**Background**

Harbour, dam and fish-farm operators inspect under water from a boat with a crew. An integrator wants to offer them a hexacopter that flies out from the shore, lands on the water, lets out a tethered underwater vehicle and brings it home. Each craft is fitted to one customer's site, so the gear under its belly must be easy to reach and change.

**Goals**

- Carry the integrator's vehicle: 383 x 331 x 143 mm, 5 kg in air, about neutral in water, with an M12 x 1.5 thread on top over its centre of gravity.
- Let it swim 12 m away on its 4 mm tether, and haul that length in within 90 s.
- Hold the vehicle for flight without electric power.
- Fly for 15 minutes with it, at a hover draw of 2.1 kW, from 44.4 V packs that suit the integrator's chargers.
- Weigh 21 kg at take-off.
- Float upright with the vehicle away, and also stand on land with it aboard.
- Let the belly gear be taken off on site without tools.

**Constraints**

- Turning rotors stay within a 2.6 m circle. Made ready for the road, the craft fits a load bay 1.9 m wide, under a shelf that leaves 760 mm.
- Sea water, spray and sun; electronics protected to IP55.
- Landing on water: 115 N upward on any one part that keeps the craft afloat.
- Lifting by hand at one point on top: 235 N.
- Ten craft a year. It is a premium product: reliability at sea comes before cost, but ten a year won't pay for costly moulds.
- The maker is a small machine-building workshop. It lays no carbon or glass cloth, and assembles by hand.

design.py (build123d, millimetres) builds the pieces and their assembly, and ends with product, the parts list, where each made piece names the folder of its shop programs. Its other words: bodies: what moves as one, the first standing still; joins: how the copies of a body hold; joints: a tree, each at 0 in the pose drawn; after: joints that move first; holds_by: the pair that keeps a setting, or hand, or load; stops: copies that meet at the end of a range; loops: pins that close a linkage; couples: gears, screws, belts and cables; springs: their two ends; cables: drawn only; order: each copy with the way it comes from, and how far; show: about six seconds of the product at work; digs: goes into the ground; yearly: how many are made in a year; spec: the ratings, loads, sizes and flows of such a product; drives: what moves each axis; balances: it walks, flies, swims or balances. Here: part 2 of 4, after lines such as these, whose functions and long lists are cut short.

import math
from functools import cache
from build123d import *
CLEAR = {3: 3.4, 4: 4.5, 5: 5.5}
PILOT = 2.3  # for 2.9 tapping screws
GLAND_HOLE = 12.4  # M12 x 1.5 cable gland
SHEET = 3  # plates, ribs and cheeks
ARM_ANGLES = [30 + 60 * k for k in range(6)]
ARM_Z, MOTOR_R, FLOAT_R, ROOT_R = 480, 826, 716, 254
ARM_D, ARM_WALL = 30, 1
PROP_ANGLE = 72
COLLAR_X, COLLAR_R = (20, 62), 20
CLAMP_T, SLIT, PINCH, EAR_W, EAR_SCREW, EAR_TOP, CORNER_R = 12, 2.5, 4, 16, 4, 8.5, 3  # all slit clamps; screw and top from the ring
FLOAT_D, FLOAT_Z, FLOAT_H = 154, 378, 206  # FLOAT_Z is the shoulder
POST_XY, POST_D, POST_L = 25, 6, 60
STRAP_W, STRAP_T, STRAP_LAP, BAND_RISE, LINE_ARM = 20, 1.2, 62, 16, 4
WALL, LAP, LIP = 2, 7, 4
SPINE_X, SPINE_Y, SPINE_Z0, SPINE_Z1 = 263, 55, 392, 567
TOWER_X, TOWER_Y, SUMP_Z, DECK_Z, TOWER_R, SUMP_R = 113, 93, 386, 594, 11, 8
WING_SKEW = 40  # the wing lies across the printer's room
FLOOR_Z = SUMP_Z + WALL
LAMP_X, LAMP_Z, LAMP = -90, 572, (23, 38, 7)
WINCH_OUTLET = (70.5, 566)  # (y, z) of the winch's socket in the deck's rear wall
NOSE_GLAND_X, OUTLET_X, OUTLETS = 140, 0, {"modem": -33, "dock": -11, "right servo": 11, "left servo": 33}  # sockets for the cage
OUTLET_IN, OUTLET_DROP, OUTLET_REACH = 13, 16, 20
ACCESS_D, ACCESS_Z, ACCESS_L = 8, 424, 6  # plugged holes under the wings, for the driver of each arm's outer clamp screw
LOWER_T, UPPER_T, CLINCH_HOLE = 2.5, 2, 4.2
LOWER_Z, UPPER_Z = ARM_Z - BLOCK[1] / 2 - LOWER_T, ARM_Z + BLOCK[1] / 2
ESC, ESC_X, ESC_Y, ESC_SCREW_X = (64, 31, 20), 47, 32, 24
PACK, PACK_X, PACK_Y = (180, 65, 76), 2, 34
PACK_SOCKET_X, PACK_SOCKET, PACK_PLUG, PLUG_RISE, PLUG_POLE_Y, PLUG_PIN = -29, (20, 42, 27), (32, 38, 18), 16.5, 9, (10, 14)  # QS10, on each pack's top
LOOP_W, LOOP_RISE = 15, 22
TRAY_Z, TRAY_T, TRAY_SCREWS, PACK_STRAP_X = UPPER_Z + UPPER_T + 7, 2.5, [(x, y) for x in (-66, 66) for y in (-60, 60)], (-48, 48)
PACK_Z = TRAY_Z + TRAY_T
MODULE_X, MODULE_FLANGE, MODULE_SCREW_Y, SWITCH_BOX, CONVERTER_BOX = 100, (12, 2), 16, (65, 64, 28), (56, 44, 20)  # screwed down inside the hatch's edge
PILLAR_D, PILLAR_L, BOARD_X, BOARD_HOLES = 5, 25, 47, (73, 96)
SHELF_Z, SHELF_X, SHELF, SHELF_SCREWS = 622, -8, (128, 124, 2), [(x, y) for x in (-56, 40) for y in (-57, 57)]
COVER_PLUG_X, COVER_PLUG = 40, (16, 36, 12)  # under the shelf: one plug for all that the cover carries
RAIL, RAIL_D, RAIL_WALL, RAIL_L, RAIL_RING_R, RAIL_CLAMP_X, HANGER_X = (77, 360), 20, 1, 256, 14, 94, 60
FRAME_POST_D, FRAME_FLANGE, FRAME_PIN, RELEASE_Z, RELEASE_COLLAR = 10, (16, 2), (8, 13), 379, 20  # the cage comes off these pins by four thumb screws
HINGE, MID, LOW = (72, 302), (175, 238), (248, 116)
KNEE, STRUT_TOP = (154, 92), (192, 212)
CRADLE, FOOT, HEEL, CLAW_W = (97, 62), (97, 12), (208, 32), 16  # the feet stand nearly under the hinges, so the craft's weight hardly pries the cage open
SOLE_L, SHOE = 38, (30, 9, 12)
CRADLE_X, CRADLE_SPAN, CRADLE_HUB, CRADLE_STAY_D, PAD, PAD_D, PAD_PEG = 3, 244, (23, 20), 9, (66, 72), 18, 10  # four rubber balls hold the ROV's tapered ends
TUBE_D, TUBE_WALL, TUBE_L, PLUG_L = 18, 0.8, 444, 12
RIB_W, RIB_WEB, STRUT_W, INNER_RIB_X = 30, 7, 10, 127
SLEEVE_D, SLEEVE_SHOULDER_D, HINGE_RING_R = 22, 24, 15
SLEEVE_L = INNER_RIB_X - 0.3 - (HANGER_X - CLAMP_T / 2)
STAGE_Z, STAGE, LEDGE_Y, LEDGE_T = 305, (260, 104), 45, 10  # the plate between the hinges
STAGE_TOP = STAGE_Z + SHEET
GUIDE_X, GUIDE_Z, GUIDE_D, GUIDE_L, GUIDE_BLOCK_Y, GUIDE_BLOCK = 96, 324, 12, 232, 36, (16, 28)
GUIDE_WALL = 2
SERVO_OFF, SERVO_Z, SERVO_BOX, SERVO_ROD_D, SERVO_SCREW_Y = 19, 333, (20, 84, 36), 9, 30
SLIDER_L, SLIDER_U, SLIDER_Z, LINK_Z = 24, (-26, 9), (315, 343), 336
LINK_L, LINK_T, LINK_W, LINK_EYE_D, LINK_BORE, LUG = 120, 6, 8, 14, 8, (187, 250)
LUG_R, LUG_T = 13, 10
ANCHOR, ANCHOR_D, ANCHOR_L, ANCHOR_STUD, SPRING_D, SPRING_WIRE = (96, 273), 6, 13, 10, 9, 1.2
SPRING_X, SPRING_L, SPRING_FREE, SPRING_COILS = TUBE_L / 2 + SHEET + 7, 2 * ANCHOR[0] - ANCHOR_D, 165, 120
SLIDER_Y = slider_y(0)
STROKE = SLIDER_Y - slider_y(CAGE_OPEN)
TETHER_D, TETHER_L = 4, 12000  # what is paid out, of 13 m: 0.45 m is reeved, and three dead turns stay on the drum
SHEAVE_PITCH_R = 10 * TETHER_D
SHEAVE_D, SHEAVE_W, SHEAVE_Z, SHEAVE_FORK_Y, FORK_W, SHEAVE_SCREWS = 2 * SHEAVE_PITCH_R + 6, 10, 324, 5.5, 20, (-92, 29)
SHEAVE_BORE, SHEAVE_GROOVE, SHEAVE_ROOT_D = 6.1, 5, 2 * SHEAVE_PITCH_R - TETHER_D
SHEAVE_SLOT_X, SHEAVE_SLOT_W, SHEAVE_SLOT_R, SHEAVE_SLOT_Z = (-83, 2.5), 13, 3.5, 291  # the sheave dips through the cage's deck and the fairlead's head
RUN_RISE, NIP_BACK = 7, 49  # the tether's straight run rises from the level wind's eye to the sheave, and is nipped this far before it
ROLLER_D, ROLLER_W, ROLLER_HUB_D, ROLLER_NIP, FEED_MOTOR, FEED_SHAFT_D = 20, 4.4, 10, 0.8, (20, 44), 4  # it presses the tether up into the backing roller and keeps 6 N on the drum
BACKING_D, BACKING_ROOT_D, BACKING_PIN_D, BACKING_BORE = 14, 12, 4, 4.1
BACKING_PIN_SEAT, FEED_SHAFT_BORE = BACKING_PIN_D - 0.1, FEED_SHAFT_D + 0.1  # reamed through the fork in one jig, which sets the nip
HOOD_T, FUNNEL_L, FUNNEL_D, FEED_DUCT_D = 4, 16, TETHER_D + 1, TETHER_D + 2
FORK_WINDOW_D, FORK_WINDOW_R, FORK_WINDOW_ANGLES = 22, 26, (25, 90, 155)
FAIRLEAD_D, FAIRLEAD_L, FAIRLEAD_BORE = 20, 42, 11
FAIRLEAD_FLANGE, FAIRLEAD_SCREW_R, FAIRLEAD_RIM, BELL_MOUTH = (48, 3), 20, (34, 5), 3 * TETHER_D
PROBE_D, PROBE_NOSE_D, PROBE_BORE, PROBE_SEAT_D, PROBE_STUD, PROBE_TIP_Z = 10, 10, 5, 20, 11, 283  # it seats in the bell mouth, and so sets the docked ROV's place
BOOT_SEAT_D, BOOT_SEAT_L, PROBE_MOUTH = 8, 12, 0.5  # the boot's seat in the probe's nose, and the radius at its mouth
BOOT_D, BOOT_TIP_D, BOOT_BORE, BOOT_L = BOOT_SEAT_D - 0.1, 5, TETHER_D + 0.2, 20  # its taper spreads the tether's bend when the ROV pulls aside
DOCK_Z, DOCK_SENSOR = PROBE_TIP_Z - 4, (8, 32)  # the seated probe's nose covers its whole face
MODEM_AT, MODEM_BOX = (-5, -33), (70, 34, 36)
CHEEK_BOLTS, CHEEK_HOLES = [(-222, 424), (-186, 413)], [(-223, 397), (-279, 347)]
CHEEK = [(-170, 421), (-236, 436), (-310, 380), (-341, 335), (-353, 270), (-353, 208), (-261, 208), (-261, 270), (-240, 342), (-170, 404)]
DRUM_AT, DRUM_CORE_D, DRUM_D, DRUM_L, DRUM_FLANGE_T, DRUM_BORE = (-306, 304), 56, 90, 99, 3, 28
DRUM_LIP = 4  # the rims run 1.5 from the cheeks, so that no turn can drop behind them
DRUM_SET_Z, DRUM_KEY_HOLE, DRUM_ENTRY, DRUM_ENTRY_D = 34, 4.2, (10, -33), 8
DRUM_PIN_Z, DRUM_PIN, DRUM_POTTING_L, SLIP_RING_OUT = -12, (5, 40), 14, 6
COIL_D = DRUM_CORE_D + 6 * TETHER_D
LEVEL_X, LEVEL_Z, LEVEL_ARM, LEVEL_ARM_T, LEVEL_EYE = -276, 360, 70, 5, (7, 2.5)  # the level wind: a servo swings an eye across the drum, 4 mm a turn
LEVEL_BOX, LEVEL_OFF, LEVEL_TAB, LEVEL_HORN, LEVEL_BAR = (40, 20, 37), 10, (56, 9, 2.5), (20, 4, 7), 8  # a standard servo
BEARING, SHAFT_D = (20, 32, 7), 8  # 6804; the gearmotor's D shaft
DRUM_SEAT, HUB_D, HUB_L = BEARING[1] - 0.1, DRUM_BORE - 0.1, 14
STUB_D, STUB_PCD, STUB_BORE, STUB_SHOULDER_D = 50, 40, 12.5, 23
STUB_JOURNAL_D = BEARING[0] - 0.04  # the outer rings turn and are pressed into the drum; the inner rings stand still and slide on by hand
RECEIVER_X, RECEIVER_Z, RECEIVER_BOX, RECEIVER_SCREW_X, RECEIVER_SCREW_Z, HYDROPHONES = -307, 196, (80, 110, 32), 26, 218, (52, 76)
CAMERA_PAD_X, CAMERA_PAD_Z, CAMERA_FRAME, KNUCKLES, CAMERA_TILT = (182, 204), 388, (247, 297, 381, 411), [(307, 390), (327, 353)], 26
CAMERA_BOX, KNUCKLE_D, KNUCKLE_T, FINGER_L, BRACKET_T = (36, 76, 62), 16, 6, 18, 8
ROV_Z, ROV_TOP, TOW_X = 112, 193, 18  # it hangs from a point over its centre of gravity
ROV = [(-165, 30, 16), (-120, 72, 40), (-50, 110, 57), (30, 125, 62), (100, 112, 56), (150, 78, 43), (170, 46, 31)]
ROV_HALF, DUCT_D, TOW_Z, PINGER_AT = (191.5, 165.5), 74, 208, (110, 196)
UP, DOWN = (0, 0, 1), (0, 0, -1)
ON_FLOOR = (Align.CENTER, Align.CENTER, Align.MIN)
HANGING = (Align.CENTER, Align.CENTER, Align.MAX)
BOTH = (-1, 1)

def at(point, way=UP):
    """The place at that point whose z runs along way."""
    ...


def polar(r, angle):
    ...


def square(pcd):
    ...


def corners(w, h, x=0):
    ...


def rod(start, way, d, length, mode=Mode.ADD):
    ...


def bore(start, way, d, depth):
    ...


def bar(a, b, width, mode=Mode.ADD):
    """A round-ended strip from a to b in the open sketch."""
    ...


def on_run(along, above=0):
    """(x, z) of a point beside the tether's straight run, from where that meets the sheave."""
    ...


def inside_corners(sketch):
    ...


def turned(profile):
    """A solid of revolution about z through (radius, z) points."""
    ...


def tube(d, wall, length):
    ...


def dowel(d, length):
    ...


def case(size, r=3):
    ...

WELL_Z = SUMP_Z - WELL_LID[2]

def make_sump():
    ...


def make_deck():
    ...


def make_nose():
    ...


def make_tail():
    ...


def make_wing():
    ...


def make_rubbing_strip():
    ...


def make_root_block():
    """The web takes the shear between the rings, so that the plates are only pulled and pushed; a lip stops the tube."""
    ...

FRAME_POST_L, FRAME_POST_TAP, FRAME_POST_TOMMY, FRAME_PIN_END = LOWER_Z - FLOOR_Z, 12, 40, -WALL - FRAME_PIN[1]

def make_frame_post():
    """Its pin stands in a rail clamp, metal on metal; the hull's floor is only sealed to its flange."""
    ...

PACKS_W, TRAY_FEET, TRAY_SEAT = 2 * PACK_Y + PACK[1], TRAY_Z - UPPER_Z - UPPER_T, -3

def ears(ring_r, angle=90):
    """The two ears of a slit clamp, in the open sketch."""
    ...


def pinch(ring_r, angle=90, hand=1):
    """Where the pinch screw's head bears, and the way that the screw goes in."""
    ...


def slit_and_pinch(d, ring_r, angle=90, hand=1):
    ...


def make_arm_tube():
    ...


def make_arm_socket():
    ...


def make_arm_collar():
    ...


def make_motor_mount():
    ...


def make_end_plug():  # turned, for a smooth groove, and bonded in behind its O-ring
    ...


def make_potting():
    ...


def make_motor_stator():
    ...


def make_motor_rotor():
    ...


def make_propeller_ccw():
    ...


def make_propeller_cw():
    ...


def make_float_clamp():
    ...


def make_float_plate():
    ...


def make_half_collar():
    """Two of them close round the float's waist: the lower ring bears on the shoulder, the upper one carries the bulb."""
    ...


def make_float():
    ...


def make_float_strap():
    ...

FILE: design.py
def make_line_band():
    """Round the right float and over its strap: it holds the recovery line."""
    with BuildPart() as p:
        with BuildSketch():
            for grow, mode in ((STRAP_T, Mode.ADD), (0, Mode.SUBTRACT)):
                Circle(FLOAT_D / 2 + grow, mode=mode)
                Rectangle(STRAP_W + 2 * grow, FLOAT_D + 2 * (STRAP_T + grow), mode=mode)
        extrude(amount=STRAP_W)
    return p.part


# ======== rails and cage
def make_rail():
    return tube(RAIL_D, RAIL_WALL, RAIL_L)


RAIL_CLAMP_TOP, RAIL_CLAMP_W, RAIL_SOCKET_D = SUMP_Z - 0.5 - RAIL[1], 14, FRAME_PIN[0] + 0.1
RAIL_SOCKET_FLOOR = FLOOR_Z + FRAME_PIN_END - RAIL[1]


@cache
def rail_clamp_outline():
    with BuildSketch() as s:
        Circle(RAIL_RING_R)
        ears(RAIL_RING_R, 0)
        with Locations((0, RAIL_CLAMP_TOP / 2)):
            RectangleRounded(RAIL_CLAMP_W, RAIL_CLAMP_TOP, 1.5)
        fillet(inside_corners(s), CORNER_R)
    return s.sketch


def make_rail_clamp():
    with BuildPart() as p:
        extrude(rail_clamp_outline(), CLAMP_T)
        slit_and_pinch(RAIL_D, RAIL_RING_R, 0, -1)
        bore((0, RAIL_SOCKET_FLOOR, CLAMP_T / 2), (0, 1, 0), RAIL_SOCKET_D, RAIL_CLAMP_TOP)  # for a frame post's pin
        bore((RAIL_CLAMP_W / 2, RELEASE_Z - RAIL[1], CLAMP_T / 2), (-1, 0, 0), CLEAR[4], RAIL_CLAMP_W)
    return p.part


HANGER_EYE = (HINGE[0] - RAIL[0], HINGE[1] - RAIL[1])
HANGER_LEDGE = (LEDGE_Y - RAIL[0], STAGE_TOP - RAIL[1])


@cache
def hanger_outline():
    with BuildSketch() as s:
        Circle(RAIL_RING_R)
        ears(RAIL_RING_R)
        bar((0, 0), HANGER_EYE, 16)
        with Locations(HANGER_EYE):
            Circle(HINGE_RING_R)
        with Locations((HANGER_LEDGE[0] + 10, HANGER_LEDGE[1] + LEDGE_T / 2)):
            RectangleRounded(34, LEDGE_T, 2)
        fillet(inside_corners(s), CORNER_R)
    return s.sketch


def make_hanger():
    with BuildPart() as p:
        extrude(hanger_outline(), CLAMP_T)
        slit_and_pinch(RAIL_D, RAIL_RING_R)
        bore((*HANGER_EYE, 0), UP, SLEEVE_D, CLAMP_T)
        bore((*HANGER_LEDGE, CLAMP_T / 2), (0, 1, 0), 4, LEDGE_T)
    return p.part


SLEEVE_BORE = TUBE_D + 0.3
SLEEVE = [(SLEEVE_D / 2 - 0.5, 0), (SLEEVE_D / 2 + 0.04, 0.8), (SLEEVE_D / 2 + 0.04, CLAMP_T), (SLEEVE_SHOULDER_D / 2, CLAMP_T), (SLEEVE_SHOULDER_D / 2, SLEEVE_L)]


def make_hinge_sleeve():
    return turned([(SLEEVE_BORE / 2, 0), *SLEEVE, (SLEEVE_BORE / 2, SLEEVE_L)])


STAGE_SCREWS = corners(2 * HANGER_X, 2 * LEDGE_Y)
GUIDE_SCREWS = [(GUIDE_X, side * GUIDE_BLOCK_Y) for side in BOTH]
SERVO_SCREWS = corners(2 * SERVO_OFF, 2 * SERVO_SCREW_Y, GUIDE_X)
MODEM_SCREWS = [(MODEM_AT[0] + side * 25, MODEM_AT[1]) for side in BOTH]
FAIRLEAD_SCREWS = [polar(side * FAIRLEAD_SCREW_R, -40) for side in BOTH]  # one on each side of the fork, clear of the modem


@cache
def sheave_slot():
    with BuildSketch(mode=Mode.PRIVATE) as s:
        with Locations((sum(SHEAVE_SLOT_X) / 2, 0)):
            RectangleRounded(SHEAVE_SLOT_X[1] - SHEAVE_SLOT_X[0], SHEAVE_SLOT_W, SHEAVE_SLOT_R)
    return s.sketch


def make_cage_deck():
    with BuildPart() as p:
        with BuildSketch():
            RectangleRounded(*STAGE, 8)
            with Locations(*STAGE_SCREWS, *GUIDE_SCREWS, *SERVO_SCREWS, *MODEM_SCREWS):
                Circle(CLEAR[4] / 2, mode=Mode.SUBTRACT)
            with Locations(*[(x, 0) for x in SHEAVE_SCREWS]):
                Circle(CLEAR[3] / 2, mode=Mode.SUBTRACT)
            Circle(FAIRLEAD_D / 2 + 0.2, mode=Mode.SUBTRACT)
            add(sheave_slot(), mode=Mode.SUBTRACT)
            with Locations(*FAIRLEAD_SCREWS):
                Circle(3 / 2, mode=Mode.SUBTRACT)
            for centre, size in (*[((-96, side * 29), (52, 26)) for side in BOTH], ((-26, 31), (36, 26)), ((26, 31), (36, 26)), ((52, -10), (26, 44)), ((96, 0), (52, 40))):
                with Locations(centre):
                    RectangleRounded(*size, 8, mode=Mode.SUBTRACT)
        extrude(amount=SHEET)
    return p.part


def make_cage_tube():
    return tube(TUBE_D, TUBE_WALL, TUBE_L)


PLUG_D = TUBE_D - 2 * TUBE_WALL - 0.3


def make_tube_plug():
    return turned([(2, 0), (PLUG_D / 2, 0), (PLUG_D / 2, PLUG_L - 0.5), (PLUG_D / 2 - 0.5, PLUG_L), (2, PLUG_L)])


def rib_band():
    """The curved, slotted band through the three tubes, in the open sketch."""
    bow = Edge.make_three_point_arc(HINGE, MID, LOW)
    middle, node = bow.param_at_point(MID), 23 / bow.length
    SlotArc(bow, RIB_W)
    for a, b in ((node, middle - node), (middle + node, 1 - node)):
        SlotArc(Edge.make_three_point_arc(bow @ a, bow @ ((a + b) / 2), bow @ b), RIB_W - 2 * RIB_WEB, mode=Mode.SUBTRACT)
    return bow


def make_inner_rib():
    with BuildPart() as p:
        with BuildSketch():
            rib_band()
            with Locations(HINGE, MID, LOW):
                Circle(TUBE_D / 2 + 0.2, mode=Mode.SUBTRACT)
        extrude(amount=SHEET)
    return p.part


def make_end_rib():
    with BuildPart() as p:
        with BuildSketch():
            bow = rib_band()
            SlotArc(Edge.make_tangent_arc(LOW, bow % 1, HEEL), CLAW_W)
            bar(HEEL, FOOT, CLAW_W)
            with Locations(FOOT):
                RectangleRounded(SOLE_L, CLAW_W, 4)
            bar(Vector(STRUT_TOP) + (Vector(KNEE) - Vector(STRUT_TOP)).normalized() * 10, KNEE, STRUT_W)
            for a, b in ((KNEE, CRADLE), (KNEE, FOOT), (KNEE, HEEL), (CRADLE, FOOT)):
                bar(a, b, STRUT_W)
            with Locations(CRADLE):
                Circle(TUBE_D / 2 + 1)
            with Locations(ANCHOR):
                Circle(9)
            with Locations(HINGE, MID, LOW, CRADLE, ANCHOR):
                Circle(CLEAR[4] / 2, mode=Mode.SUBTRACT)
        extrude(amount=SHEET)
    return p.part


def make_shoe():
    with BuildPart() as p:
        with BuildSketch(Plane.YZ):
            RectangleRounded(SHOE[1], SHOE[2], 2, align=(Align.CENTER, Align.MIN))
            with Locations((0, FOOT[1] - CLAW_W / 2)):
                Rectangle(SHEET, SHOE[2], align=(Align.CENTER, Align.MIN), mode=Mode.SUBTRACT)
        extrude(amount=SHOE[0] / 2, both=True)
    return p.part


PAD_WAY = Vector(0, PAD[0] - CRADLE[0], PAD[1] - CRADLE[1])


def make_cradle():
    """Two fingers on the lowest tube carry the ROV's pads; two stays to the next tube brace that tube, and with it the feet, fore and aft."""
    (hub_d, hub_l), saddle = CRADLE_HUB, Vector(0, *LOW)
    hubs = [Vector(end * CRADLE_SPAN / 2, *CRADLE) for end in BOTH]
    with BuildPart() as p:
        rod(saddle - (hub_l, 0, 0), (1, 0, 0), hub_d, 2 * hub_l)
        for hub in hubs:
            rod(hub - (hub_l / 2, 0, 0), (1, 0, 0), hub_d, hub_l)
            stay = saddle - (0, 0, CRADLE_STAY_D / 2) - hub
            rod(hub, stay, CRADLE_STAY_D, stay.length)
            rod(hub, PAD_WAY, PAD_PEG + 4, PAD_WAY.length - PAD_D / 2)
            rod(hub, PAD_WAY, PAD_PEG, PAD_WAY.length)
        for centre in (CRADLE, LOW):
            bore((-CRADLE_SPAN, *centre), (1, 0, 0), TUBE_D + 0.4, 2 * CRADLE_SPAN)
        with Locations(saddle):
            Box(2 * hub_l, hub_d, hub_d, align=ON_FLOOR, mode=Mode.SUBTRACT)
    return p.part


def make_cradle_pad():
    with BuildPart() as p:
        Sphere(PAD_D / 2)
        bore((0, 0, 0), DOWN, PAD_PEG, PAD_D)
    return p.part


ANCHOR_POST = [(1.6, -ANCHOR_STUD), (2, 0.4 - ANCHOR_STUD), (2, -1.5), (1.5, -1.5), (1.5, 0), (4.5, 0), (4.5, 2), (ANCHOR_D / 2, 2), (ANCHOR_D / 2, ANCHOR_L - 1), (4.5, ANCHOR_L - 1), (4.5, ANCHOR_L + 1)]


def make_spring_post():
    return turned([(0, -ANCHOR_STUD), *ANCHOR_POST, (0, ANCHOR_L + 1)])


def make_closing_spring():
    return tube(SPRING_D, SPRING_WIRE, SPRING_L)


def make_guide_rod():
    return tube(GUIDE_D, GUIDE_WALL, GUIDE_L)


GUIDE_RISE, GUIDE_BORE = GUIDE_Z - STAGE_TOP, GUIDE_D + 0.1


@cache
def guide_block_outline():
    with BuildSketch() as s:
        with Locations((0, GUIDE_BLOCK[1] / 2 - GUIDE_RISE)):
            RectangleRounded(*GUIDE_BLOCK, 1.5)
    return s.sketch


def make_guide_block():
    with BuildPart() as p:
        extrude(guide_block_outline(), CLAMP_T)
        bore((0, 0, 0), UP, GUIDE_BORE, CLAMP_T)
        bore((0, -GUIDE_RISE, CLAMP_T / 2), (0, 1, 0), 4, GUIDE_BLOCK[1])
    return p.part


SLIDER_BORE = GUIDE_D + 0.2
SLIDER_PUSH, SLIDER_PIN = (-SERVO_OFF, SERVO_Z - GUIDE_Z), (SLIDER_U[1], LINK_Z - GUIDE_Z, SLIDER_L / 2)


@cache
def slider_outline():
    with BuildSketch() as s:
        with Locations((sum(SLIDER_U) / 2, sum(SLIDER_Z) / 2 - GUIDE_Z)):
            RectangleRounded(SLIDER_U[1] - SLIDER_U[0], SLIDER_Z[1] - SLIDER_Z[0], 2)
    return s.sketch


def make_slider():
    with BuildPart() as p:
        extrude(slider_outline(), SLIDER_L)
        bore((0, 0, 0), UP, SLIDER_BORE, SLIDER_L)
        bore((*SLIDER_PUSH, 0), UP, CLEAR[4], SLIDER_L)
        bore(SLIDER_PIN, (-1, 0, 0), 6, 13)  # for an M5 heat-set insert
    return p.part


def make_link():
    with BuildPart() as p:
        with BuildSketch() as s:
            bar((0, 0), (LINK_L, 0), LINK_W)
            with Locations((0, 0), (LINK_L, 0)):
                Circle(LINK_EYE_D / 2)
            fillet(inside_corners(s), 6)
            with Locations((0, 0), (LINK_L, 0)):
                Circle(LINK_BORE / 2, mode=Mode.SUBTRACT)
        extrude(amount=LINK_T)
    return p.part


LUG_PIN, LUG_BORE = (LUG[0] - MID[0], LUG[1] - MID[1]), TUBE_D + 0.2


@cache
def lug_outline():
    with BuildSketch() as s:
        Circle(LUG_R)
        bar((0, 0), LUG_PIN, LINK_EYE_D)
        fillet(inside_corners(s), CORNER_R)
    return s.sketch


def make_link_lug():
    with BuildPart() as p:
        extrude(lug_outline(), LUG_T)
        bore((0, 0, 0), UP, LUG_BORE, LUG_T)
        bore((*LUG_PIN, 0), UP, 5, LUG_T)
    return p.part


SERVO_NUT_Y = -26  # where the rod's nut lies in the case with the cage shut


def make_servo_case():
    with BuildPart() as p:
        add(case(SERVO_BOX))
        axis = SERVO_Z - STAGE_TOP
        bore((0, -SERVO_BOX[1] / 2, axis), (0, 1, 0), SERVO_ROD_D + 0.1, SERVO_BOX[1] / 2)
        bore((0, SERVO_NUT_Y, axis), (0, 1, 0), 13.1, STROKE + 12)
        for side in BOTH:
            bore((0, side * SERVO_SCREW_Y, 0), UP, 4, 9)
    return p.part


def make_servo_rod():
    tip, axis = SLIDER_L / 2 - SLIDER_Y, SERVO_Z - STAGE_TOP
    with BuildPart() as p:
        rod((0, tip, axis), (0, 1, 0), SERVO_ROD_D, SERVO_NUT_Y - tip)
        rod((0, SERVO_NUT_Y, axis), (0, 1, 0), 13, 12)
        bore((0, tip, axis), (0, 1, 0), 4, 14)
    return p.part


# ======== tether and winch
ROLLER_AT, BACKING_AT = on_run(-NIP_BACK, ROLLER_NIP - (TETHER_D + ROLLER_D) / 2), on_run(-NIP_BACK, (TETHER_D + BACKING_ROOT_D) / 2)
FUNNEL_THROAT = -NIP_BACK - BACKING_D / 2 - 1
FUNNEL_MOUTH = FUNNEL_THROAT - FUNNEL_L


def grooved_wheel(d, root_d, bore_d):
    with BuildPart() as p:
        with BuildSketch(Plane.XZ):
            with Locations((bore_d / 2, 0)):
                Rectangle((d - bore_d) / 2, SHEAVE_W, align=(Align.MIN, Align.CENTER))
            bar((root_d / 2 + SHEAVE_GROOVE / 2, 0), (d, 0), SHEAVE_GROOVE, Mode.SUBTRACT)
        revolve()
    return p.part


def make_sheave():
    return grooved_wheel(SHEAVE_D, SHEAVE_ROOT_D, SHEAVE_BORE)


def make_backing_roller():
    return grooved_wheel(BACKING_D, BACKING_ROOT_D, BACKING_BORE)


def make_backing_pin():
    return dowel(BACKING_PIN_D, FORK_W)


def make_sheave_fork():
    axle, rear, front, foot, half = (-SHEAVE_PITCH_R, SHEAVE_Z), SHEAVE_SCREWS[0] - 6, SHEAVE_SCREWS[1] + 6, STAGE_TOP + 11, FORK_W / 2
    guard, collar, flare = SHEAVE_D / 2 + 1 + HOOD_T, FEED_MOTOR[0] / 2 + 2.5, SHEAVE_ROOT_D / 2  # the hood keeps a slack tether in the groove, and leads it down to the fairlead
    beam, (run_x, run_z) = guard - SHEAVE_PITCH_R, on_run(0)
    run = Plane(Pos(run_x, 0, run_z) * Rot(0, -RUN_RISE, 0) * UPRIGHT)
    with BuildPart() as p:
        with BuildSketch(Plane.XZ):
            Polygon((rear, STAGE_TOP), (front, STAGE_TOP), (front, foot), (beam, foot), (beam, SHEAVE_Z), on_run(0, beam), on_run(FUNNEL_MOUTH, beam), on_run(FUNNEL_MOUTH, -beam),
                    on_run(FUNNEL_THROAT, -beam), (rear, ROLLER_AT[1]), align=None)
            for centre, r in ((axle, guard), (ROLLER_AT, collar), (BACKING_AT, BACKING_D / 2)):
                with Locations(centre):
                    Circle(r)
        extrude(amount=half, both=True)
        split(bisect_by=Plane.XY.offset(STAGE_TOP))
        rod((ROLLER_AT[0], 0, ROLLER_AT[1]), (0, 1, 0), 2 * collar, half + 14)  # the feed motor's sleeve
        with BuildSketch(Plane.XZ):  # each wheel's pocket is open the way it goes in
            for centre, d, way in ((axle, SHEAVE_D, -90), (ROLLER_AT, ROLLER_D, -135), (BACKING_AT, BACKING_D, 90 + RUN_RISE)):
                bar(centre, Vector(centre) + Vector(polar(SHEAVE_D, way)), d + 2)
            bar(ROLLER_AT, BACKING_AT, BACKING_D + 2)
        extrude(amount=SHEAVE_FORK_Y, both=True, mode=Mode.SUBTRACT)
        with BuildSketch(run):  # a funnel, curved like the sheave, leads the tether straight into the nip, and a duct on to the groove
            Rectangle(NIP_BACK, FEED_DUCT_D / 2, align=(Align.MAX, Align.MIN))
            Rectangle(-FUNNEL_THROAT, FUNNEL_D / 2, align=(Align.MAX, Align.MIN))
            with Locations((FUNNEL_THROAT, 0)):
                Rectangle(FUNNEL_L, beam, align=(Align.MAX, Align.MIN))
            with Locations((FUNNEL_THROAT, FUNNEL_D / 2 + flare)):
                Circle(flare, mode=Mode.SUBTRACT)
        revolve(axis=Axis(run.origin, run.x_dir), mode=Mode.SUBTRACT)
        with BuildSketch(Plane.XZ):  # windows, through which sand is rinsed out
            with Locations(axle):
                with Locations(*[polar(FORK_WINDOW_R, a) for a in FORK_WINDOW_ANGLES]):
                    Circle(FORK_WINDOW_D / 2)
        extrude(amount=half, both=True, mode=Mode.SUBTRACT)
        for (x, z), d in ((axle, 6.3), (ROLLER_AT, FEED_SHAFT_BORE), (BACKING_AT, BACKING_PIN_SEAT)):
            bore((x, -half, z), (0, 1, 0), d, FORK_W)
        bore((ROLLER_AT[0], half, ROLLER_AT[1]), (0, 1, 0), FEED_MOTOR[0] + 0.3, 14)
        chamfer(p.edges().filter_by(GeomType.CIRCLE).filter_by(lambda e: abs(2 * e.radius - FEED_SHAFT_BORE) < 0.01), 0.5)
        for screw_x in SHEAVE_SCREWS:
            bore((screw_x, 0, STAGE_TOP), UP, PILOT, 8.5)
    return p.part


def make_feed_motor():
    with BuildPart() as p:
        rod((0, 0, 0), UP, *FEED_MOTOR)
        bore((0, 0, 0), UP, FEED_SHAFT_D + 0.05, 10)
        bore((0, 0, 5), UP, 14.2, 5)
    return p.part


def make_feed_shaft():
    with BuildPart() as p:
        add(turned([(0, -FORK_W), (FEED_SHAFT_D / 2, -FORK_W), (FEED_SHAFT_D / 2, 5.1), (7, 5.1), (7, 9.9), (0, 9.9)]))  # with its slip clutch
        with Locations((FEED_SHAFT_D - 0.5, 0, -3)):
            Box(FEED_SHAFT_D, FEED_SHAFT_D, FORK_W, align=HANGING, mode=Mode.SUBTRACT)
    return p.part


def make_feed_roller():
    with BuildPart() as p:
        Cylinder(ROLLER_D / 2, ROLLER_W)
        Cylinder(ROLLER_HUB_D / 2, SHEAVE_W)
        with BuildSketch():
            Circle(FEED_SHAFT_D / 2)
            with Locations((FEED_SHAFT_D - 0.5, 0)):
                Rectangle(FEED_SHAFT_D, FEED_SHAFT_D, mode=Mode.SUBTRACT)
        extrude(amount=SHEAVE_W / 2, both=True, mode=Mode.SUBTRACT)
    return p.part


FAIRLEAD = [(FAIRLEAD_RIM[0] / 2, -FAIRLEAD_L), (FAIRLEAD_RIM[0] / 2, FAIRLEAD_RIM[1] - FAIRLEAD_L), (FAIRLEAD_D / 2, FAIRLEAD_RIM[1] - FAIRLEAD_L), (FAIRLEAD_D / 2, -FAIRLEAD_FLANGE[1]),
            (FAIRLEAD_FLANGE[0] / 2, -FAIRLEAD_FLANGE[1]), (FAIRLEAD_FLANGE[0] / 2, 0), (FAIRLEAD_D / 2, 0), (FAIRLEAD_D / 2, SHEET - 0.2)]
DOCK_FACE = FAIRLEAD_BORE / 2 + 0.3  # a leaning probe bears on the bore, and not on the sensor


def make_fairlead():
    with BuildPart() as p:
        add(turned([(FAIRLEAD_BORE / 2, -FAIRLEAD_L), *FAIRLEAD, (FAIRLEAD_BORE / 2, FAIRLEAD[-1][1])]))
        with BuildSketch(Plane.XZ):  # the bell mouth runs out at the rim
            with Locations((FAIRLEAD_BORE / 2 + BELL_MOUTH, BELL_MOUTH - FAIRLEAD_L)):
                Rectangle(FAIRLEAD_BORE / 2 + BELL_MOUTH, BELL_MOUTH, align=Align.MAX)
                Circle(BELL_MOUTH, mode=Mode.SUBTRACT)
        revolve(mode=Mode.SUBTRACT)
        for x, y in FAIRLEAD_SCREWS:
            bore((x, y, 0), DOWN, CLEAR[3], FAIRLEAD_FLANGE[1])
        bore((0, 0, DOCK_Z - STAGE_Z), (1, 0, 0), DOCK_SENSOR[0], FAIRLEAD_D)
        with BuildSketch(Plane.XY.offset(SHEAVE_SLOT_Z - STAGE_Z)):
            add(sheave_slot())
        extrude(amount=STAGE_TOP - SHEAVE_SLOT_Z, mode=Mode.SUBTRACT)
    return p.part


# the probe's 45 degree cone touches the bell mouth: radius + height is the same all along it
PROBE_CONE = STAGE_Z - FAIRLEAD_L - TOW_Z + FAIRLEAD_BORE / 2 + BELL_MOUTH * (2 - math.sqrt(2)) - 0.05
PROBE_L, PROBE_COLLAR = PROBE_TIP_Z - TOW_Z, PROBE_CONE - PROBE_SEAT_D / 2 - 2

PROBE_TOP = [(PROBE_NOSE_D / 2 - 0.3, PROBE_L), (PROBE_NOSE_D / 2, PROBE_L - 2), *[(d / 2, PROBE_CONE - d / 2) for d in (PROBE_NOSE_D, PROBE_SEAT_D)], (PROBE_SEAT_D / 2, PROBE_COLLAR)]
PROBE_FOOT = [(5, -PROBE_STUD), (6, 1 - PROBE_STUD), (6, -3), (4.8, -3), (4.8, 0), (8, 0), (8, 3)]  # M12 x 1.5


def make_dock_probe():
    """A hollow mast on the ROV's tow post, through which the tether runs."""
    with BuildPart() as p:
        add(turned([(PROBE_BORE / 2, -PROBE_STUD), *PROBE_FOOT, (PROBE_D / 2, 3), (PROBE_D / 2, PROBE_COLLAR), *PROBE_TOP[::-1], (PROBE_BORE / 2, PROBE_L)]))
        bore((0, 0, PROBE_L), DOWN, BOOT_SEAT_D, BOOT_SEAT_L)
        fillet(p.edges().filter_by(GeomType.CIRCLE).group_by(Axis.Z)[-1].sort_by(SortBy.RADIUS)[0], PROBE_MOUTH)
    return p.part


def make_tether_boot():
    return turned([(BOOT_BORE / 2, -BOOT_SEAT_L), (BOOT_D / 2, -BOOT_SEAT_L), (BOOT_D / 2, 0), (BOOT_TIP_D / 2, BOOT_L), (BOOT_BORE / 2, BOOT_L)])


STUB_SCREWS = [(DRUM_AT[0] + u, DRUM_AT[1] + v) for u, v in square(STUB_PCD)]
RECEIVER_SCREWS = [(RECEIVER_X + side * RECEIVER_SCREW_X, RECEIVER_SCREW_Z) for side in BOTH]
LEVEL_TAB_SCREWS = corners(LEVEL_TAB[0] - 7, 10, LEVEL_OFF)
LEVEL_SCREWS = [(LEVEL_X + x, LEVEL_Z + LEVEL_TAB[1] - LEVEL_BAR / 2) for x, _ in LEVEL_TAB_SCREWS[::2]]


def make_winch_cheek():
    with BuildPart() as p:
        with BuildSketch() as s:
            with BuildLine():
                Polyline(CHEEK[-1], *CHEEK[:3])
                ThreePointArc(*CHEEK[2:5])
                Polyline(*CHEEK[4:8])
                ThreePointArc(*CHEEK[7:])
            make_face()
            fillet([s.vertices().sort_by_distance(CHEEK[k])[0] for k in (0, 1, 5, 6, 9)], 6)
            for holes, d in ((CHEEK_BOLTS, CLEAR[5]), (CHEEK_HOLES, 14), ([DRUM_AT], 14), (STUB_SCREWS, CLEAR[3]), (RECEIVER_SCREWS + LEVEL_SCREWS, CLEAR[3])):
                with Locations(*holes):
                    Circle(d / 2, mode=Mode.SUBTRACT)
        extrude(amount=SHEET)
    return p.part


STUB_SEAT = SPINE_Y - DRUM_L / 2
STUB = [(STUB_D / 2, 0), (STUB_D / 2, SHEET), (STUB_SHOULDER_D / 2, SHEET), (STUB_SHOULDER_D / 2, STUB_SEAT), (STUB_JOURNAL_D / 2, STUB_SEAT),
        (STUB_JOURNAL_D / 2, STUB_SEAT + BEARING[2] - 0.5), (STUB_JOURNAL_D / 2 - 0.5, STUB_SEAT + BEARING[2])]


def make_drum_stub():
    with BuildPart() as p:
        add(turned([(STUB_BORE / 2, 0), *STUB, (STUB_BORE / 2, STUB_SEAT + BEARING[2])]))
        for x, y in square(STUB_PCD):
            bore((x, y, 0), UP, CLEAR[3], SHEET)
    return p.part


def make_drum():
    end, core, flange, lip = DRUM_L / 2, DRUM_CORE_D / 2, DRUM_D / 2, DRUM_D / 2 - DRUM_FLANGE_T
    half = [(DRUM_BORE / 2, end), (lip, end), (lip, end + DRUM_LIP), (flange, end + DRUM_LIP), (flange, end - DRUM_FLANGE_T), (core, end - DRUM_FLANGE_T)]
    with BuildPart() as p:
        add(turned([(r, -z) for r, z in half] + half[::-1]))
        for side in BOTH:
            bore((0, 0, side * end), (0, 0, -side), DRUM_SEAT, BEARING[2])
        bore((0, 0, DRUM_SET_Z), (1, 0, 0), DRUM_KEY_HOLE, core)  # the hub's long set screw lies here as the drum's key
        bore((0, *DRUM_ENTRY), (1, 0, 0), DRUM_ENTRY_D, core)  # off the axis, so that the tether curves in at three diameters' radius
        bore((-core, 0, DRUM_PIN_Z), (1, 0, 0), DRUM_PIN[0] - 0.1, DRUM_CORE_D)
    return p.part


def make_anchor_pin():  # the tether's aramid braid is spliced round it
    return dowel(*DRUM_PIN)


def make_tether_potting():  # it locks the braid on its pin, and seals the joint of the tether's pair with the slip ring's leads
    with BuildPart() as p:
        Cylinder(HUB_D / 2, DRUM_POTTING_L)
        bore((-DRUM_BORE / 2, 0, 0), (1, 0, 0), DRUM_PIN[0], DRUM_BORE)
    return p.part


def make_level_servo():  # its shaft points down
    with BuildPart() as p:
        with Locations((LEVEL_OFF, 0, 0)):
            add(case(LEVEL_BOX, 2))
        with Locations((LEVEL_OFF, 0, LEVEL_TAB[1])):
            Box(LEVEL_TAB[0], LEVEL_BOX[1] - 2, LEVEL_TAB[2], align=ON_FLOOR)
        for x, y in LEVEL_TAB_SCREWS:
            bore((x, y, LEVEL_TAB[1]), UP, CLEAR[3], LEVEL_TAB[2])
        bore((0, 0, 0), UP, 6.05, 8)
        bore((0, 0, 3), UP, 14.2, 5)
    return p.part


def make_level_horn():
    d, drop, holes = LEVEL_HORN
    with BuildPart() as p:
        add(turned([(0, -drop), (d / 2, -drop), (d / 2, -1), (3, -1), (3, 3.1), (7, 3.1), (7, 7.9), (0, 7.9)]))
        for side in BOTH:
            bore((side * holes, 0, -drop), UP, 3, drop - 1)
    return p.part


def make_level_bracket():  # it also ties the cheeks together
    with BuildPart() as p:
        with BuildSketch(Plane.XY.offset(LEVEL_TAB[1])):
            with Locations(*[(x, 0) for x, _ in LEVEL_TAB_SCREWS[::2]]):
                Rectangle(LEVEL_BAR, 2 * SPINE_Y)
            with Locations(*[(LEVEL_OFF, side * (LEVEL_BOX[1] / 2 + 2.5)) for side in BOTH]):
                Rectangle(LEVEL_TAB[0] - LEVEL_BAR, 4)
        extrude(amount=-LEVEL_BAR)
        for x, y in LEVEL_TAB_SCREWS:
            bore((x, y, LEVEL_TAB[1]), DOWN, PILOT, LEVEL_BAR)
            bore((x, math.copysign(SPINE_Y, y), LEVEL_TAB[1] - LEVEL_BAR / 2), (0, -y, 0), PILOT, 9)
    return p.part


LEVEL_ARM_Z = -LEVEL_HORN[1] - LEVEL_ARM_T
LEVEL_EYE_Z = LEVEL_ARM_Z - LEVEL_EYE[0] + 0.5


def make_level_arm():
    with BuildPart() as p:
        with BuildSketch(Plane.XY.offset(LEVEL_ARM_Z)):
            Circle(LEVEL_HORN[0] / 2 + 1)
            Polygon((0, -9), (LEVEL_ARM + 4, -6), (LEVEL_ARM + 4, 6), (0, 9), align=None)
            with Locations(*[(side * LEVEL_HORN[2], 0) for side in BOTH]):
                Circle(CLEAR[3] / 2, mode=Mode.SUBTRACT)
        extrude(amount=LEVEL_ARM_T)
        with Locations(at((LEVEL_ARM, 0, LEVEL_EYE_Z), (1, 0, 0))):
            Torus(*LEVEL_EYE, rotation=(0, 0, 180))
    return p.part


def make_drum_hub():
    with BuildPart() as p:
        add(tube(HUB_D, (HUB_D - SHAFT_D) / 2, HUB_L))
        chamfer(p.edges().filter_by(lambda e: e.geom_type == GeomType.CIRCLE and e.radius > SHAFT_D), 0.5)
        bore((0, 0, HUB_L / 2), (1, 0, 0), 4, HUB_D)  # set screw on the shaft's flat
    return p.part


def make_tether_coil():
    return tube(COIL_D, (COIL_D - DRUM_CORE_D) / 2, DRUM_L - 2 * DRUM_FLANGE_T)


GEARMOTOR_TOP = (5, 90, 16)  # the end of its motor


def make_gearmotor():
    with BuildPart() as p:
        with Locations((0, 9, 0)):
            add(case((42, 60, 32), 5))
        rod(GEARMOTOR_TOP, (0, -1, 0), 30, 54)
        bore((0, 0, 0), UP, SHAFT_D + 0.05, 20)
        bore((0, 0, 10), UP, 26.2, 10)
        for x, y in square(STUB_PCD):
            bore((x, y, 0), UP, 3, 8)
    return p.part


def make_gearmotor_shaft():
    reach = SPINE_Y + SHEET - DRUM_SET_Z + HUB_L / 2
    with BuildPart() as p:
        rod((0, 0, 10.1), DOWN, SHAFT_D - 0.02, reach + 10.1)
        rod((0, 0, 10.1), UP, 26, 9.8)  # the worm wheel
        with Locations((SHAFT_D - 1, 0, -reach)):
            Box(SHAFT_D, SHAFT_D, 15, align=ON_FLOOR, mode=Mode.SUBTRACT)
    return p.part


def make_slip_ring_case():
    return turned([(0, -1), (6.2, -1), (6.2, 18), (3.05, 18), (3.05, 8), (0, 8)])


def make_slip_ring_rotor():
    return turned([(0, 8.1), (3, 8.1), (3, 19), (DRUM_BORE / 2 + 0.7, 19), (DRUM_BORE / 2 + 0.7, 23), (0, 23)])


def make_receiver_housing():
    length, width, height = RECEIVER_BOX
    with BuildPart() as p:
        with BuildSketch():
            RectangleRounded(length, width, 8)
        extrude(amount=height)
        offset(amount=-WALL, openings=p.faces().sort_by(Axis.Z)[-1])
        for x, y in corners(2 * RECEIVER_SCREW_X, width):
            way = (0, -math.copysign(1, y), 0)
            rod((x, y, RECEIVER_SCREW_Z - RECEIVER_Z), way, 8, 13)
            bore((x, y, RECEIVER_SCREW_Z - RECEIVER_Z), way, PILOT, 10)
        for x, y in corners(*HYDROPHONES):
            bore((x, y, 0), UP, 8.4, WALL)
    return p.part


RECEIVER_GLAND = (25, -20)


def make_receiver_lid():
    with BuildPart() as p:
        with BuildSketch():
            RectangleRounded(RECEIVER_BOX[0], RECEIVER_BOX[1] - 1, 8)
            with Locations(RECEIVER_GLAND):
                Circle(GLAND_HOLE / 2, mode=Mode.SUBTRACT)
        extrude(amount=SHELF[2])
    return p.part


def make_hydrophone():
    with BuildPart() as p:
        add(turned([(0, -34), (8, -34), (8, 0), (4, 0), (4, 5), (0, 5)]))
        fillet(p.edges().group_by(Axis.Z)[0], 6)
    return p.part


# ======== camera
def make_camera_bracket():
    x0, x1, z0, z1 = CAMERA_FRAME
    with BuildPart() as p:
        with BuildSketch(Plane.XZ):
            with Locations(((x0 + x1) / 2, (z0 + z1) / 2)):
                RectangleRounded(x1 - x0, z1 - z0, 4)
                RectangleRounded(x1 - x0 - 10, z1 - z0 - 10, 2, mode=Mode.SUBTRACT)
            Polygon((CAMERA_PAD_X[0] - 9, CAMERA_PAD_Z), (CAMERA_PAD_X[0] - 9, CAMERA_PAD_Z - BRACKET_T), (226, CAMERA_PAD_Z - BRACKET_T), (229, 371), (240, 371), (243, z0), (x0 + 4, z0),
                    (x0 + 4, z0 + 12), (222, CAMERA_PAD_Z), align=None)
        extrude(amount=14, both=True)
        with BuildSketch(Plane.XZ):
            with Locations(KNUCKLES[0]):
                Circle(KNUCKLE_D / 2)
                Rectangle(KNUCKLES[0][0] - x1 + 2, KNUCKLE_D, align=(Align.MAX, Align.CENTER))
        extrude(amount=KNUCKLE_T / 2, both=True)
        bore((KNUCKLES[0][0], -KNUCKLE_T / 2, KNUCKLES[0][1]), (0, 1, 0), CLEAR[5], KNUCKLE_T)
        for x in CAMERA_PAD_X:
            bore((x, 0, CAMERA_PAD_Z), DOWN, CLEAR[4], BRACKET_T)
    return p.part


def make_camera_link():
    """Two pairs of fingers, which the thumb screws draw onto the knuckles."""
    with BuildPart() as p:
        with BuildSketch(Plane.XZ):
            bar(*KNUCKLES, KNUCKLE_D - 2)
            with Locations(*KNUCKLES):
                Circle(CLEAR[5] / 2, mode=Mode.SUBTRACT)
        extrude(amount=KNUCKLE_T / 2 + SHEET, both=True)
        with BuildSketch(Plane.XZ):
            with Locations(*KNUCKLES):
                Circle(FINGER_L)
        extrude(amount=KNUCKLE_T / 2, both=True, mode=Mode.SUBTRACT)
        with BuildSketch(Plane.XZ.offset(-KNUCKLE_T / 2 - SHEET)):  # hexagon pockets keep the nuts from turning
            with Locations(*KNUCKLES):
                Circle(KNUCKLE_D / 2 - 1.2)
                RegularPolygon(8.2 / 2, 6, major_radius=False, rotation=90, mode=Mode.SUBTRACT)
        extrude(amount=-4)
    return p.part


CAMERA_DROP = 15


def make_camera():
    with BuildPart() as p:
        with Locations((0, 0, -CAMERA_DROP)):
            Box(*CAMERA_BOX, align=HANGING)
        fillet(p.edges(), 6)
        with BuildSketch(Plane.XZ):
            bar((0, 0), (0, -CAMERA_DROP), KNUCKLE_D)
        extrude(amount=KNUCKLE_T / 2, both=True)
        bore((0, -KNUCKLE_T / 2, 0), (0, 1, 0), 5.2, KNUCKLE_T)  # an action camera's M5 knuckle
    return p.part


def make_lens_port():
    with BuildPart() as p:
        add(case((32, 32, 7), 5))
        bore((0, 0, 7), DOWN, 22, 1.5)
    return p.part


# ======== the ROV, bought whole
ROV_LAMPS = [(142, side * 88, ROV_Z + 6) for side in BOTH]


def make_rov():
    ducts = [((68, ROV_HALF[1] - DUCT_D / 2, 136), UP), ((-52, 118, 152), (0.4, 0.35, 1)), ((-156, 72, 124), (1, 0.35, 0))]
    with BuildPart() as p:
        for x, half_width, half_height in ROV:
            with BuildSketch(Plane.YZ.offset(x)):
                with Locations((0, ROV_Z)):
                    Ellipse(half_width, half_height)
        loft()
        with Locations((ROV_HALF[0] - 34, 0, ROV_Z)):  # the camera's dome
            Sphere(34, rotation=(0, 90, 0))
        for (x, y, z), (u, v, w) in ducts:
            for side in BOTH:
                with Locations(at((x, side * y, z), (u, side * v, w))):
                    Cylinder(DUCT_D / 2, 48)
                    Cylinder(DUCT_D / 2 - 5, 49, mode=Mode.SUBTRACT)
                    Cylinder(12, 40)
                    with PolarLocations(DUCT_D / 4, 3):
                        Box(DUCT_D / 2 - 6, 14, 2, rotation=(30, 0, 0))
        with BuildSketch(Plane.XZ):  # tail fin and wing
            Polygon((-140, 125), (-95, 140), (-140, ROV_TOP - 2), (-165, ROV_TOP - 2), align=None)
        extrude(amount=6, both=True)
        with BuildSketch(Plane.XY.offset(ROV_TOP)):
            with Locations((-154, 0)):
                RectangleRounded(36, 130, 14)
        extrude(amount=-5)
        rod((TOW_X, 0, ROV_Z), UP, 40, ROV_TOP - ROV_Z - 6)
        rod((TOW_X, 0, ROV_Z), UP, 16, TOW_Z - ROV_Z)
        bore((TOW_X, 0, TOW_Z), DOWN, 12, PROBE_STUD + 2)
        with Locations((PINGER_AT[0], 0, ROV_Z)):
            Box(28, 40, PINGER_AT[1] - ROV_Z - 8, align=ON_FLOOR)
        bore((PINGER_AT[0], -30, PINGER_AT[1]), (0, 1, 0), 34, 60)
        for x, y, z in ROV_LAMPS:
            rod((x, y, z), (-1, 0, 0), 40, 42)
            bore((x, y, z), (1, 0, 0), 40.2, 40)
    return p.part


def make_rov_lamp():
    return turned([(0, 0), (20, 0), (20, 18), (17, 22), (0, 24)])


def make_pinger():
    return turned([(0, -32), (13, -32), (17, -28), (17, 24), (10, 32), (0, 32)])


# ======== other bought parts
def make_esc():  # its base lies on the belly hatch in thermal paste
    with BuildPart() as p:
        add(case(ESC))
        for end in BOTH:
            bore((end * ESC_SCREW_X, 0, 0), UP, 3, 8)
    return p.part


def flanged(size):
    """A module that reaches along +x from its flange."""
    with BuildPart() as p:
        with Locations((size[0] / 2, 0, 0)):
            add(case(size))
        with Locations((4, 0, 0)):
            Box(MODULE_FLANGE[0] + 4, 2 * MODULE_SCREW_Y + 10, MODULE_FLANGE[1], align=(Align.MAX, Align.CENTER, Align.MIN))
        for side in BOTH:
            bore((-MODULE_FLANGE[0] / 2, side * MODULE_SCREW_Y, 0), UP, CLEAR[3], MODULE_FLANGE[1])
    return p.part


PLUG_FACE = PACK_SOCKET_X - PACK_SOCKET[0] / 2


def make_pack():
    with BuildPart() as p:
        add(case(PACK))
        with Locations((PACK_SOCKET_X, 0, PACK[2])):
            add(case(PACK_SOCKET))
        for side in BOTH:
            bore((PLUG_FACE, side * PLUG_POLE_Y, PACK[2] + PLUG_RISE), (1, 0, 0), PLUG_PIN[0], PLUG_PIN[1] + 1)
    return p.part


def make_pack_plug():
    with BuildPart() as p:
        Box(*PACK_PLUG, align=(Align.MAX, Align.CENTER, Align.CENTER))
        fillet(p.edges().filter_by(Axis.X), 5)
        for side in BOTH:
            rod((0, side * PLUG_POLE_Y, 0), (1, 0, 0), PLUG_PIN[0] + 0.06, PLUG_PIN[1])
    return p.part


def make_lifting_loop():
    with BuildPart() as p:
        for grow, mode in ((STRAP_T, Mode.ADD), (0, Mode.SUBTRACT)):
            with BuildSketch(Plane.YZ) as s:
                with Locations((0, (PACK[2] + LOOP_RISE) / 2)):
                    Rectangle(PACK[1] + 2 * grow, PACK[2] + LOOP_RISE + 2 * grow)
                fillet(s.vertices().group_by(Axis.Y)[-1], LOOP_RISE + grow)
            extrude(amount=LOOP_W / 2, both=True, mode=mode)
    return p.part


def make_cover_socket():
    with BuildPart() as p:
        Box(*COVER_PLUG, align=(Align.MAX, Align.CENTER, Align.CENTER))
        extrude(plug_nose(), -9, mode=Mode.SUBTRACT)
    return p.part


def plug_nose(grip=0):
    with BuildSketch(Plane.YZ, mode=Mode.PRIVATE) as s:
        Trapezoid(COVER_PLUG[1] - 5 + grip, COVER_PLUG[2] - 5 + grip, 80)
    return s.sketch


def make_cover_plug():
    with BuildPart() as p:
        Box(COVER_PLUG[0], COVER_PLUG[1], COVER_PLUG[2] - 1, align=(Align.MIN, Align.CENTER, Align.CENTER))
        extrude(plug_nose(0.06), -8)
    return p.part


def make_access_plug():
    r = ACCESS_D / 2
    return turned([(0, -1.5), (r + 1.5, -1.5), (r + 1.5, 0), (r + 0.6, 0), (r + 0.6, ACCESS_L - 1.5), (r - 0.5, ACCESS_L), (0, ACCESS_L)])


def make_pack_strap():
    width, height = PACKS_W, PACK[2] + TRAY_T
    with BuildPart() as p:
        with BuildSketch(Plane.YZ):
            with Locations((0, height / 2)):
                RectangleRounded(width + 2 * STRAP_T, height + 2 * STRAP_T, STRAP_T)
                Rectangle(width, height, mode=Mode.SUBTRACT)
        extrude(amount=STRAP_W / 2, both=True)
    return p.part


def make_modem():
    with BuildPart() as p:
        add(case(MODEM_BOX))
        for x, _ in MODEM_SCREWS:
            bore((x - MODEM_AT[0], 0, 0), UP, 4, 9)
    return p.part


def make_lamp():
    with BuildPart() as p:
        add(case(LAMP, 7))
        with Locations((0, 0, LAMP[2])):
            with GridLocations(9, 10, 2, 3):
                Cone(3.5, 2, 1.5, align=ON_FLOOR)
    return p.part


def make_button():
    return turned([(0, -26), (7, -26), (7, -12), (8, -12), (8, 0), (10, 0), (10, 2), (8.5, 3), (6.5, 3), (6.5, 2), (5.5, 2), (5.5, 4), (0, 4.5)])


def make_vent():
    return turned([(0, -6), (3, -6), (3, 0), (5.5, 0), (5.5, 2.5), (4.5, 3.5), (0, 3.5)])


def make_aerial():
    return turned([(0, 0), (15, 0), (15, 10), (13.5, 12), (13.5, 46), (10, 50), (0, 50)])


def make_dock_sensor():
    return turned([(0, 0), (DOCK_SENSOR[0] / 2, 0), (DOCK_SENSOR[0] / 2, DOCK_SENSOR[1]), (0, DOCK_SENSOR[1])])


def make_bush():
    return tube(LINK_BORE, 0.98, LINK_T)


SHOULDER_THREAD = 9.5


def shoulder_screw(length):
    tip = -length - SHOULDER_THREAD
    with BuildPart() as p:
        add(turned([(0, tip), (2.5, tip), (2.5, -length), (3, -length), (3, 0), (5, 0), (5, 4), (4.5, 4.5), (0, 4.5)]))
        with BuildSketch(Plane.XY.offset(4.5)):
            RegularPolygon(1.5, 6, major_radius=False)
        extrude(amount=-2.5, mode=Mode.SUBTRACT)
    return p.part


def spacer(d, length, depth):
    with BuildPart() as p:
        rod((0, 0, 0), UP, d, length)
        bore((0, 0, 0), UP, 3, depth)
        bore((0, 0, length), DOWN, 3, depth)
    return p.part


def make_gland():
    with BuildPart() as p:
        add(turned([(3, -8), (6, -8), (6, 5.5), (8.3, 5.5), (8.3, 16), (6, 22), (3, 22)]))
        add(nut(12, 15, 3.5))
    return p.part


def o_ring(inside):
    with BuildPart() as p:
        Torus(inside / 2 + 1, 1)
    return p.part


@cache
def nut(d, across, height):
    with BuildPart() as p:
        with BuildSketch():
            RegularPolygon(across / 2, 6, major_radius=False)
            Circle(d / 2, mode=Mode.SUBTRACT)
        extrude(amount=height)
    return p.part


@cache
def screw(d, length, head_d, head_h, edge):
    with BuildPart() as p:
        add(turned([(0, -length), (d / 2, -length), (d / 2, 0), (head_d / 2, 0), (head_d / 2, head_h - edge), (head_d / 2 - edge, head_h), (0, head_h)]))
        with BuildSketch(Plane.XY.offset(head_h)):
            RegularPolygon(d / 3, 6, major_radius=False)
        extrude(amount=-head_h / 2, mode=Mode.SUBTRACT)
    return p.part


def cap_screw(d, length):
    return screw(d, length, {3: 5.5, 4: 7, 5: 8.5}[d], d, d / 10)


def button_screw(d, length):
    return screw(d, length, 1.9 * d, 0.55 * d, 0.4 * d)


@cache
def thumb_screw(d, length, collar):
    with BuildPart() as p:
        add(turned([(0, -length), (d / 2, -length), (d / 2, 0), (d, 0), (d, collar), (1.7 * d, collar), (1.7 * d, collar + 1.5 * d), (0, collar + 1.5 * d)]))
        with Locations((0, 0, collar)):
            with PolarLocations(1.8 * d, 10):
                Cylinder(0.3 * d, 1.5 * d, align=ON_FLOOR, mode=Mode.SUBTRACT)
    return p.part


def insert(d, length):
    return turned([(d / 2, -length), (d / 2 + 0.5, -length), (d / 2 + 0.5, 0), (d / 2, 0)])


@cache
def set_screw(length):
    return turned([(0, -length), (2, -length), (2, 0), (0, 0)])


def make_clinch_nut():
    shank = CLINCH_HOLE / 2 + 0.04
    return turned([(1.5, -1.5), (3.2, -1.5), (3.2, 0), (shank, 0), (shank, 1.4), (1.5, 1.4)])


def make_rail_cap():
    r, outer = RAIL_D / 2 - 0.3, RAIL_D / 2 + 1.5
    return turned([(0, 0), (r, 0), (r, -10), (outer, -10), (outer, 1), (outer - 1, 2), (0, 2)])


def make_outlet():
    with BuildPart() as p:
        add(turned([(0, -OUTLET_DROP - 6), (6, -OUTLET_DROP - 6), (7.5, -OUTLET_DROP - 4), (7.5, -3), (8.5, -3), (8.5, 0), (6, 0), (6, OUTLET_IN), (0, OUTLET_IN)]))
        rod((0, 0, -OUTLET_DROP), (1, 0, 0), 9, OUTLET_REACH)
    return p.part


# ======== places
ACROSS = Plane.YZ.location  # a piece drawn in (y, z), its thickness along x
UPRIGHT = Plane.XZ.location  # a piece drawn in (x, z), its thickness along -y
ARMS = [Rot(0, 0, a) * Pos(0, 0, ARM_Z) for a in ARM_ANGLES]
ROTORS = [Pos(*polar(MOTOR_R, a), ARM_Z) * Rot(0, 0, PROP_ANGLE) for a in ARM_ANGLES]
FLOATS = [arm * Pos(FLOAT_R, 0, FLOAT_Z - ARM_Z) for arm in ARMS]
COLLARS = [arm * Pos(ROOT_R + x - CLAMP_T / 2, 0, 0) * ACROSS * Rot(0, 0, 90) for arm in ARMS for x in COLLAR_X]
FLOAT_CLAMPS = [arm * Pos(FLOAT_R - CLAMP_T / 2, 0, 0) * ACROSS for arm in ARMS]
HALVES = [Rot(0, 0, 180), Location()]  # right, left
RAIL_CLAMPS = [half * Pos(end * RAIL_CLAMP_X - CLAMP_T / 2, *RAIL) * ACROSS for half in HALVES for end in BOTH]
HANGERS = [half * Pos(end * HANGER_X - CLAMP_T / 2, *RAIL) * ACROSS for half in HALVES for end in BOTH]
TUBES = (HINGE, MID, LOW, CRADLE)
SERVOS = [Pos(GUIDE_X, 0, 0) * Rot(0, 0, a) for a in (0, 180)]  # right, left
LINK = Plane((SLIDER_U[1] + 0.25, -SLIDER_Y, LINK_Z), (0, SLIDER_Y - LUG[0], LUG[1] - LINK_Z), (1, 0, 0)).location
DRUM = Plane((DRUM_AT[0], 0, DRUM_AT[1]), (-1, 0, 0), (0, 1, 0)).location
SLIP_RING = DRUM * Pos(0, 0, -SPINE_Y - SLIP_RING_OUT)
LEVEL, FEED = Pos(LEVEL_X, 0, LEVEL_Z), at((ROLLER_AT[0], FORK_W / 2, ROLLER_AT[1]), (0, 1, 0))
BACKING = at((BACKING_AT[0], 0, BACKING_AT[1]), (0, 1, 0))
CRADLES = [Pos(CRADLE_X, 0, 0) * half for half in HALVES]
PACKS = [Pos(PACK_X, side * PACK_Y, PACK_Z) for side in BOTH]
COVER_JOINT = Pos(COVER_PLUG_X, 0, SHELF_Z - COVER_PLUG[2] / 2)
BEARINGS = [DRUM * Pos(0, 0, z) for z in (-DRUM_L / 2, DRUM_L / 2 - BEARING[2])]
CAMERA = Pos(KNUCKLES[1][0], 0, KNUCKLES[1][1]) * Rot(0, -CAMERA_TILT, 0)
RECEIVER, DOCKED = Pos(RECEIVER_X, 0, RECEIVER_Z), Pos(-TOW_X, 0, 0)
DECK_TOP, SHELF_TOP, LID_TOP = UPPER_Z + UPPER_T, SHELF_Z + SHELF[2], RECEIVER_Z + RECEIVER_BOX[2] + SHELF[2]
OUTLET_PLACES = [*[Pos(OUTLET_X, y, WELL_Z) for y in OUTLETS.values()], Plane((-TOWER_X, *WINCH_OUTLET), (0, 1, 0), (1, 0, 0)).location]
GLANDS = [(at((NOSE_GLAND_X, 0, SPINE_Z0), DOWN), WALL), (Pos(RECEIVER_X + RECEIVER_GLAND[0], RECEIVER_GLAND[1], LID_TOP), SHELF[2])]


def pinching(ring_r, angle=90, hand=1):
    seat, way = pinch(ring_r, angle, hand)
    return at(seat, -way)


if __name__ == "__main__":
    wing, strip, block, esc, gland, lamp, vent = make_wing(), make_rubbing_strip(), make_root_block(), make_esc(), make_gland(), make_lamp(), make_vent()
    arm_tube, socket, arm_seal, collar, mount, end_plug = make_arm_tube(), make_arm_socket(), o_ring(ARM_D), make_arm_collar(), make_motor_mount(), make_end_plug()
    stator, rotor, ccw, cw = make_motor_stator(), make_motor_rotor(), make_propeller_ccw(), make_propeller_cw()
    float_clamp, float_plate, post, half_collar, buoy, strap = make_float_clamp(), make_float_plate(), spacer(POST_D, POST_L, 12), make_half_collar(), make_float(), make_float_strap()
    rail, rail_clamp, hanger, sleeve, frame_post = make_rail(), make_rail_clamp(), make_hanger(), make_hinge_sleeve(), make_frame_post()
    cage_tube, tube_plug, inner_rib, end_rib, spring_post, spring = make_cage_tube(), make_tube_plug(), make_inner_rib(), make_end_rib(), make_spring_post(), make_closing_spring()
    guide_block, slider, link, lug, bush, pivot = make_guide_block(), make_slider(), make_link(), make_link_lug(), make_bush(), shoulder_screw(LINK_T + 0.5)
    servo_case, servo_rod, cheek, stub, hydrophone, potting = make_servo_case(), make_servo_rod(), make_winch_cheek(), make_drum_stub(), make_hydrophone(), make_potting()
    pack, pack_strap, rov_lamp, insert_m4, insert_m5 = make_pack(), make_pack_strap(), make_rov_lamp(), insert(4, 8), insert(5, 8)
    inner_ring, outer_ring, tapping = tube(23.8, 1.9, BEARING[2]), tube(BEARING[1], 3.9, BEARING[2]), screw(2.9, 9.5, 5.5, 2.4, 1)
    plug_seal, insert_m3, clinch_nut, outlet, rail_cap = o_ring(24.4), insert(3, 6), make_clinch_nut(), make_outlet(), make_rail_cap()
    pillar, pack_plug, loop, access_plug, cradle, pad, shoe = spacer(PILLAR_D, PILLAR_L, 8), make_pack_plug(), make_lifting_loop(), make_access_plug(), make_cradle(), make_cradle_pad(), make_shoe()
    assembly = Compound(children=[
        Location() * make_sump(),  # Sump-1
        Location() * make_deck(),  # Deck-1
        Location() * make_nose(),  # Nose-1
        Location() * make_tail(),  # Tail-1
        *[half * Rot(0, 0, WING_SKEW) * wing for half in HALVES],  # Wing
        *[half * strip for half in HALVES],  # Rubbing strip
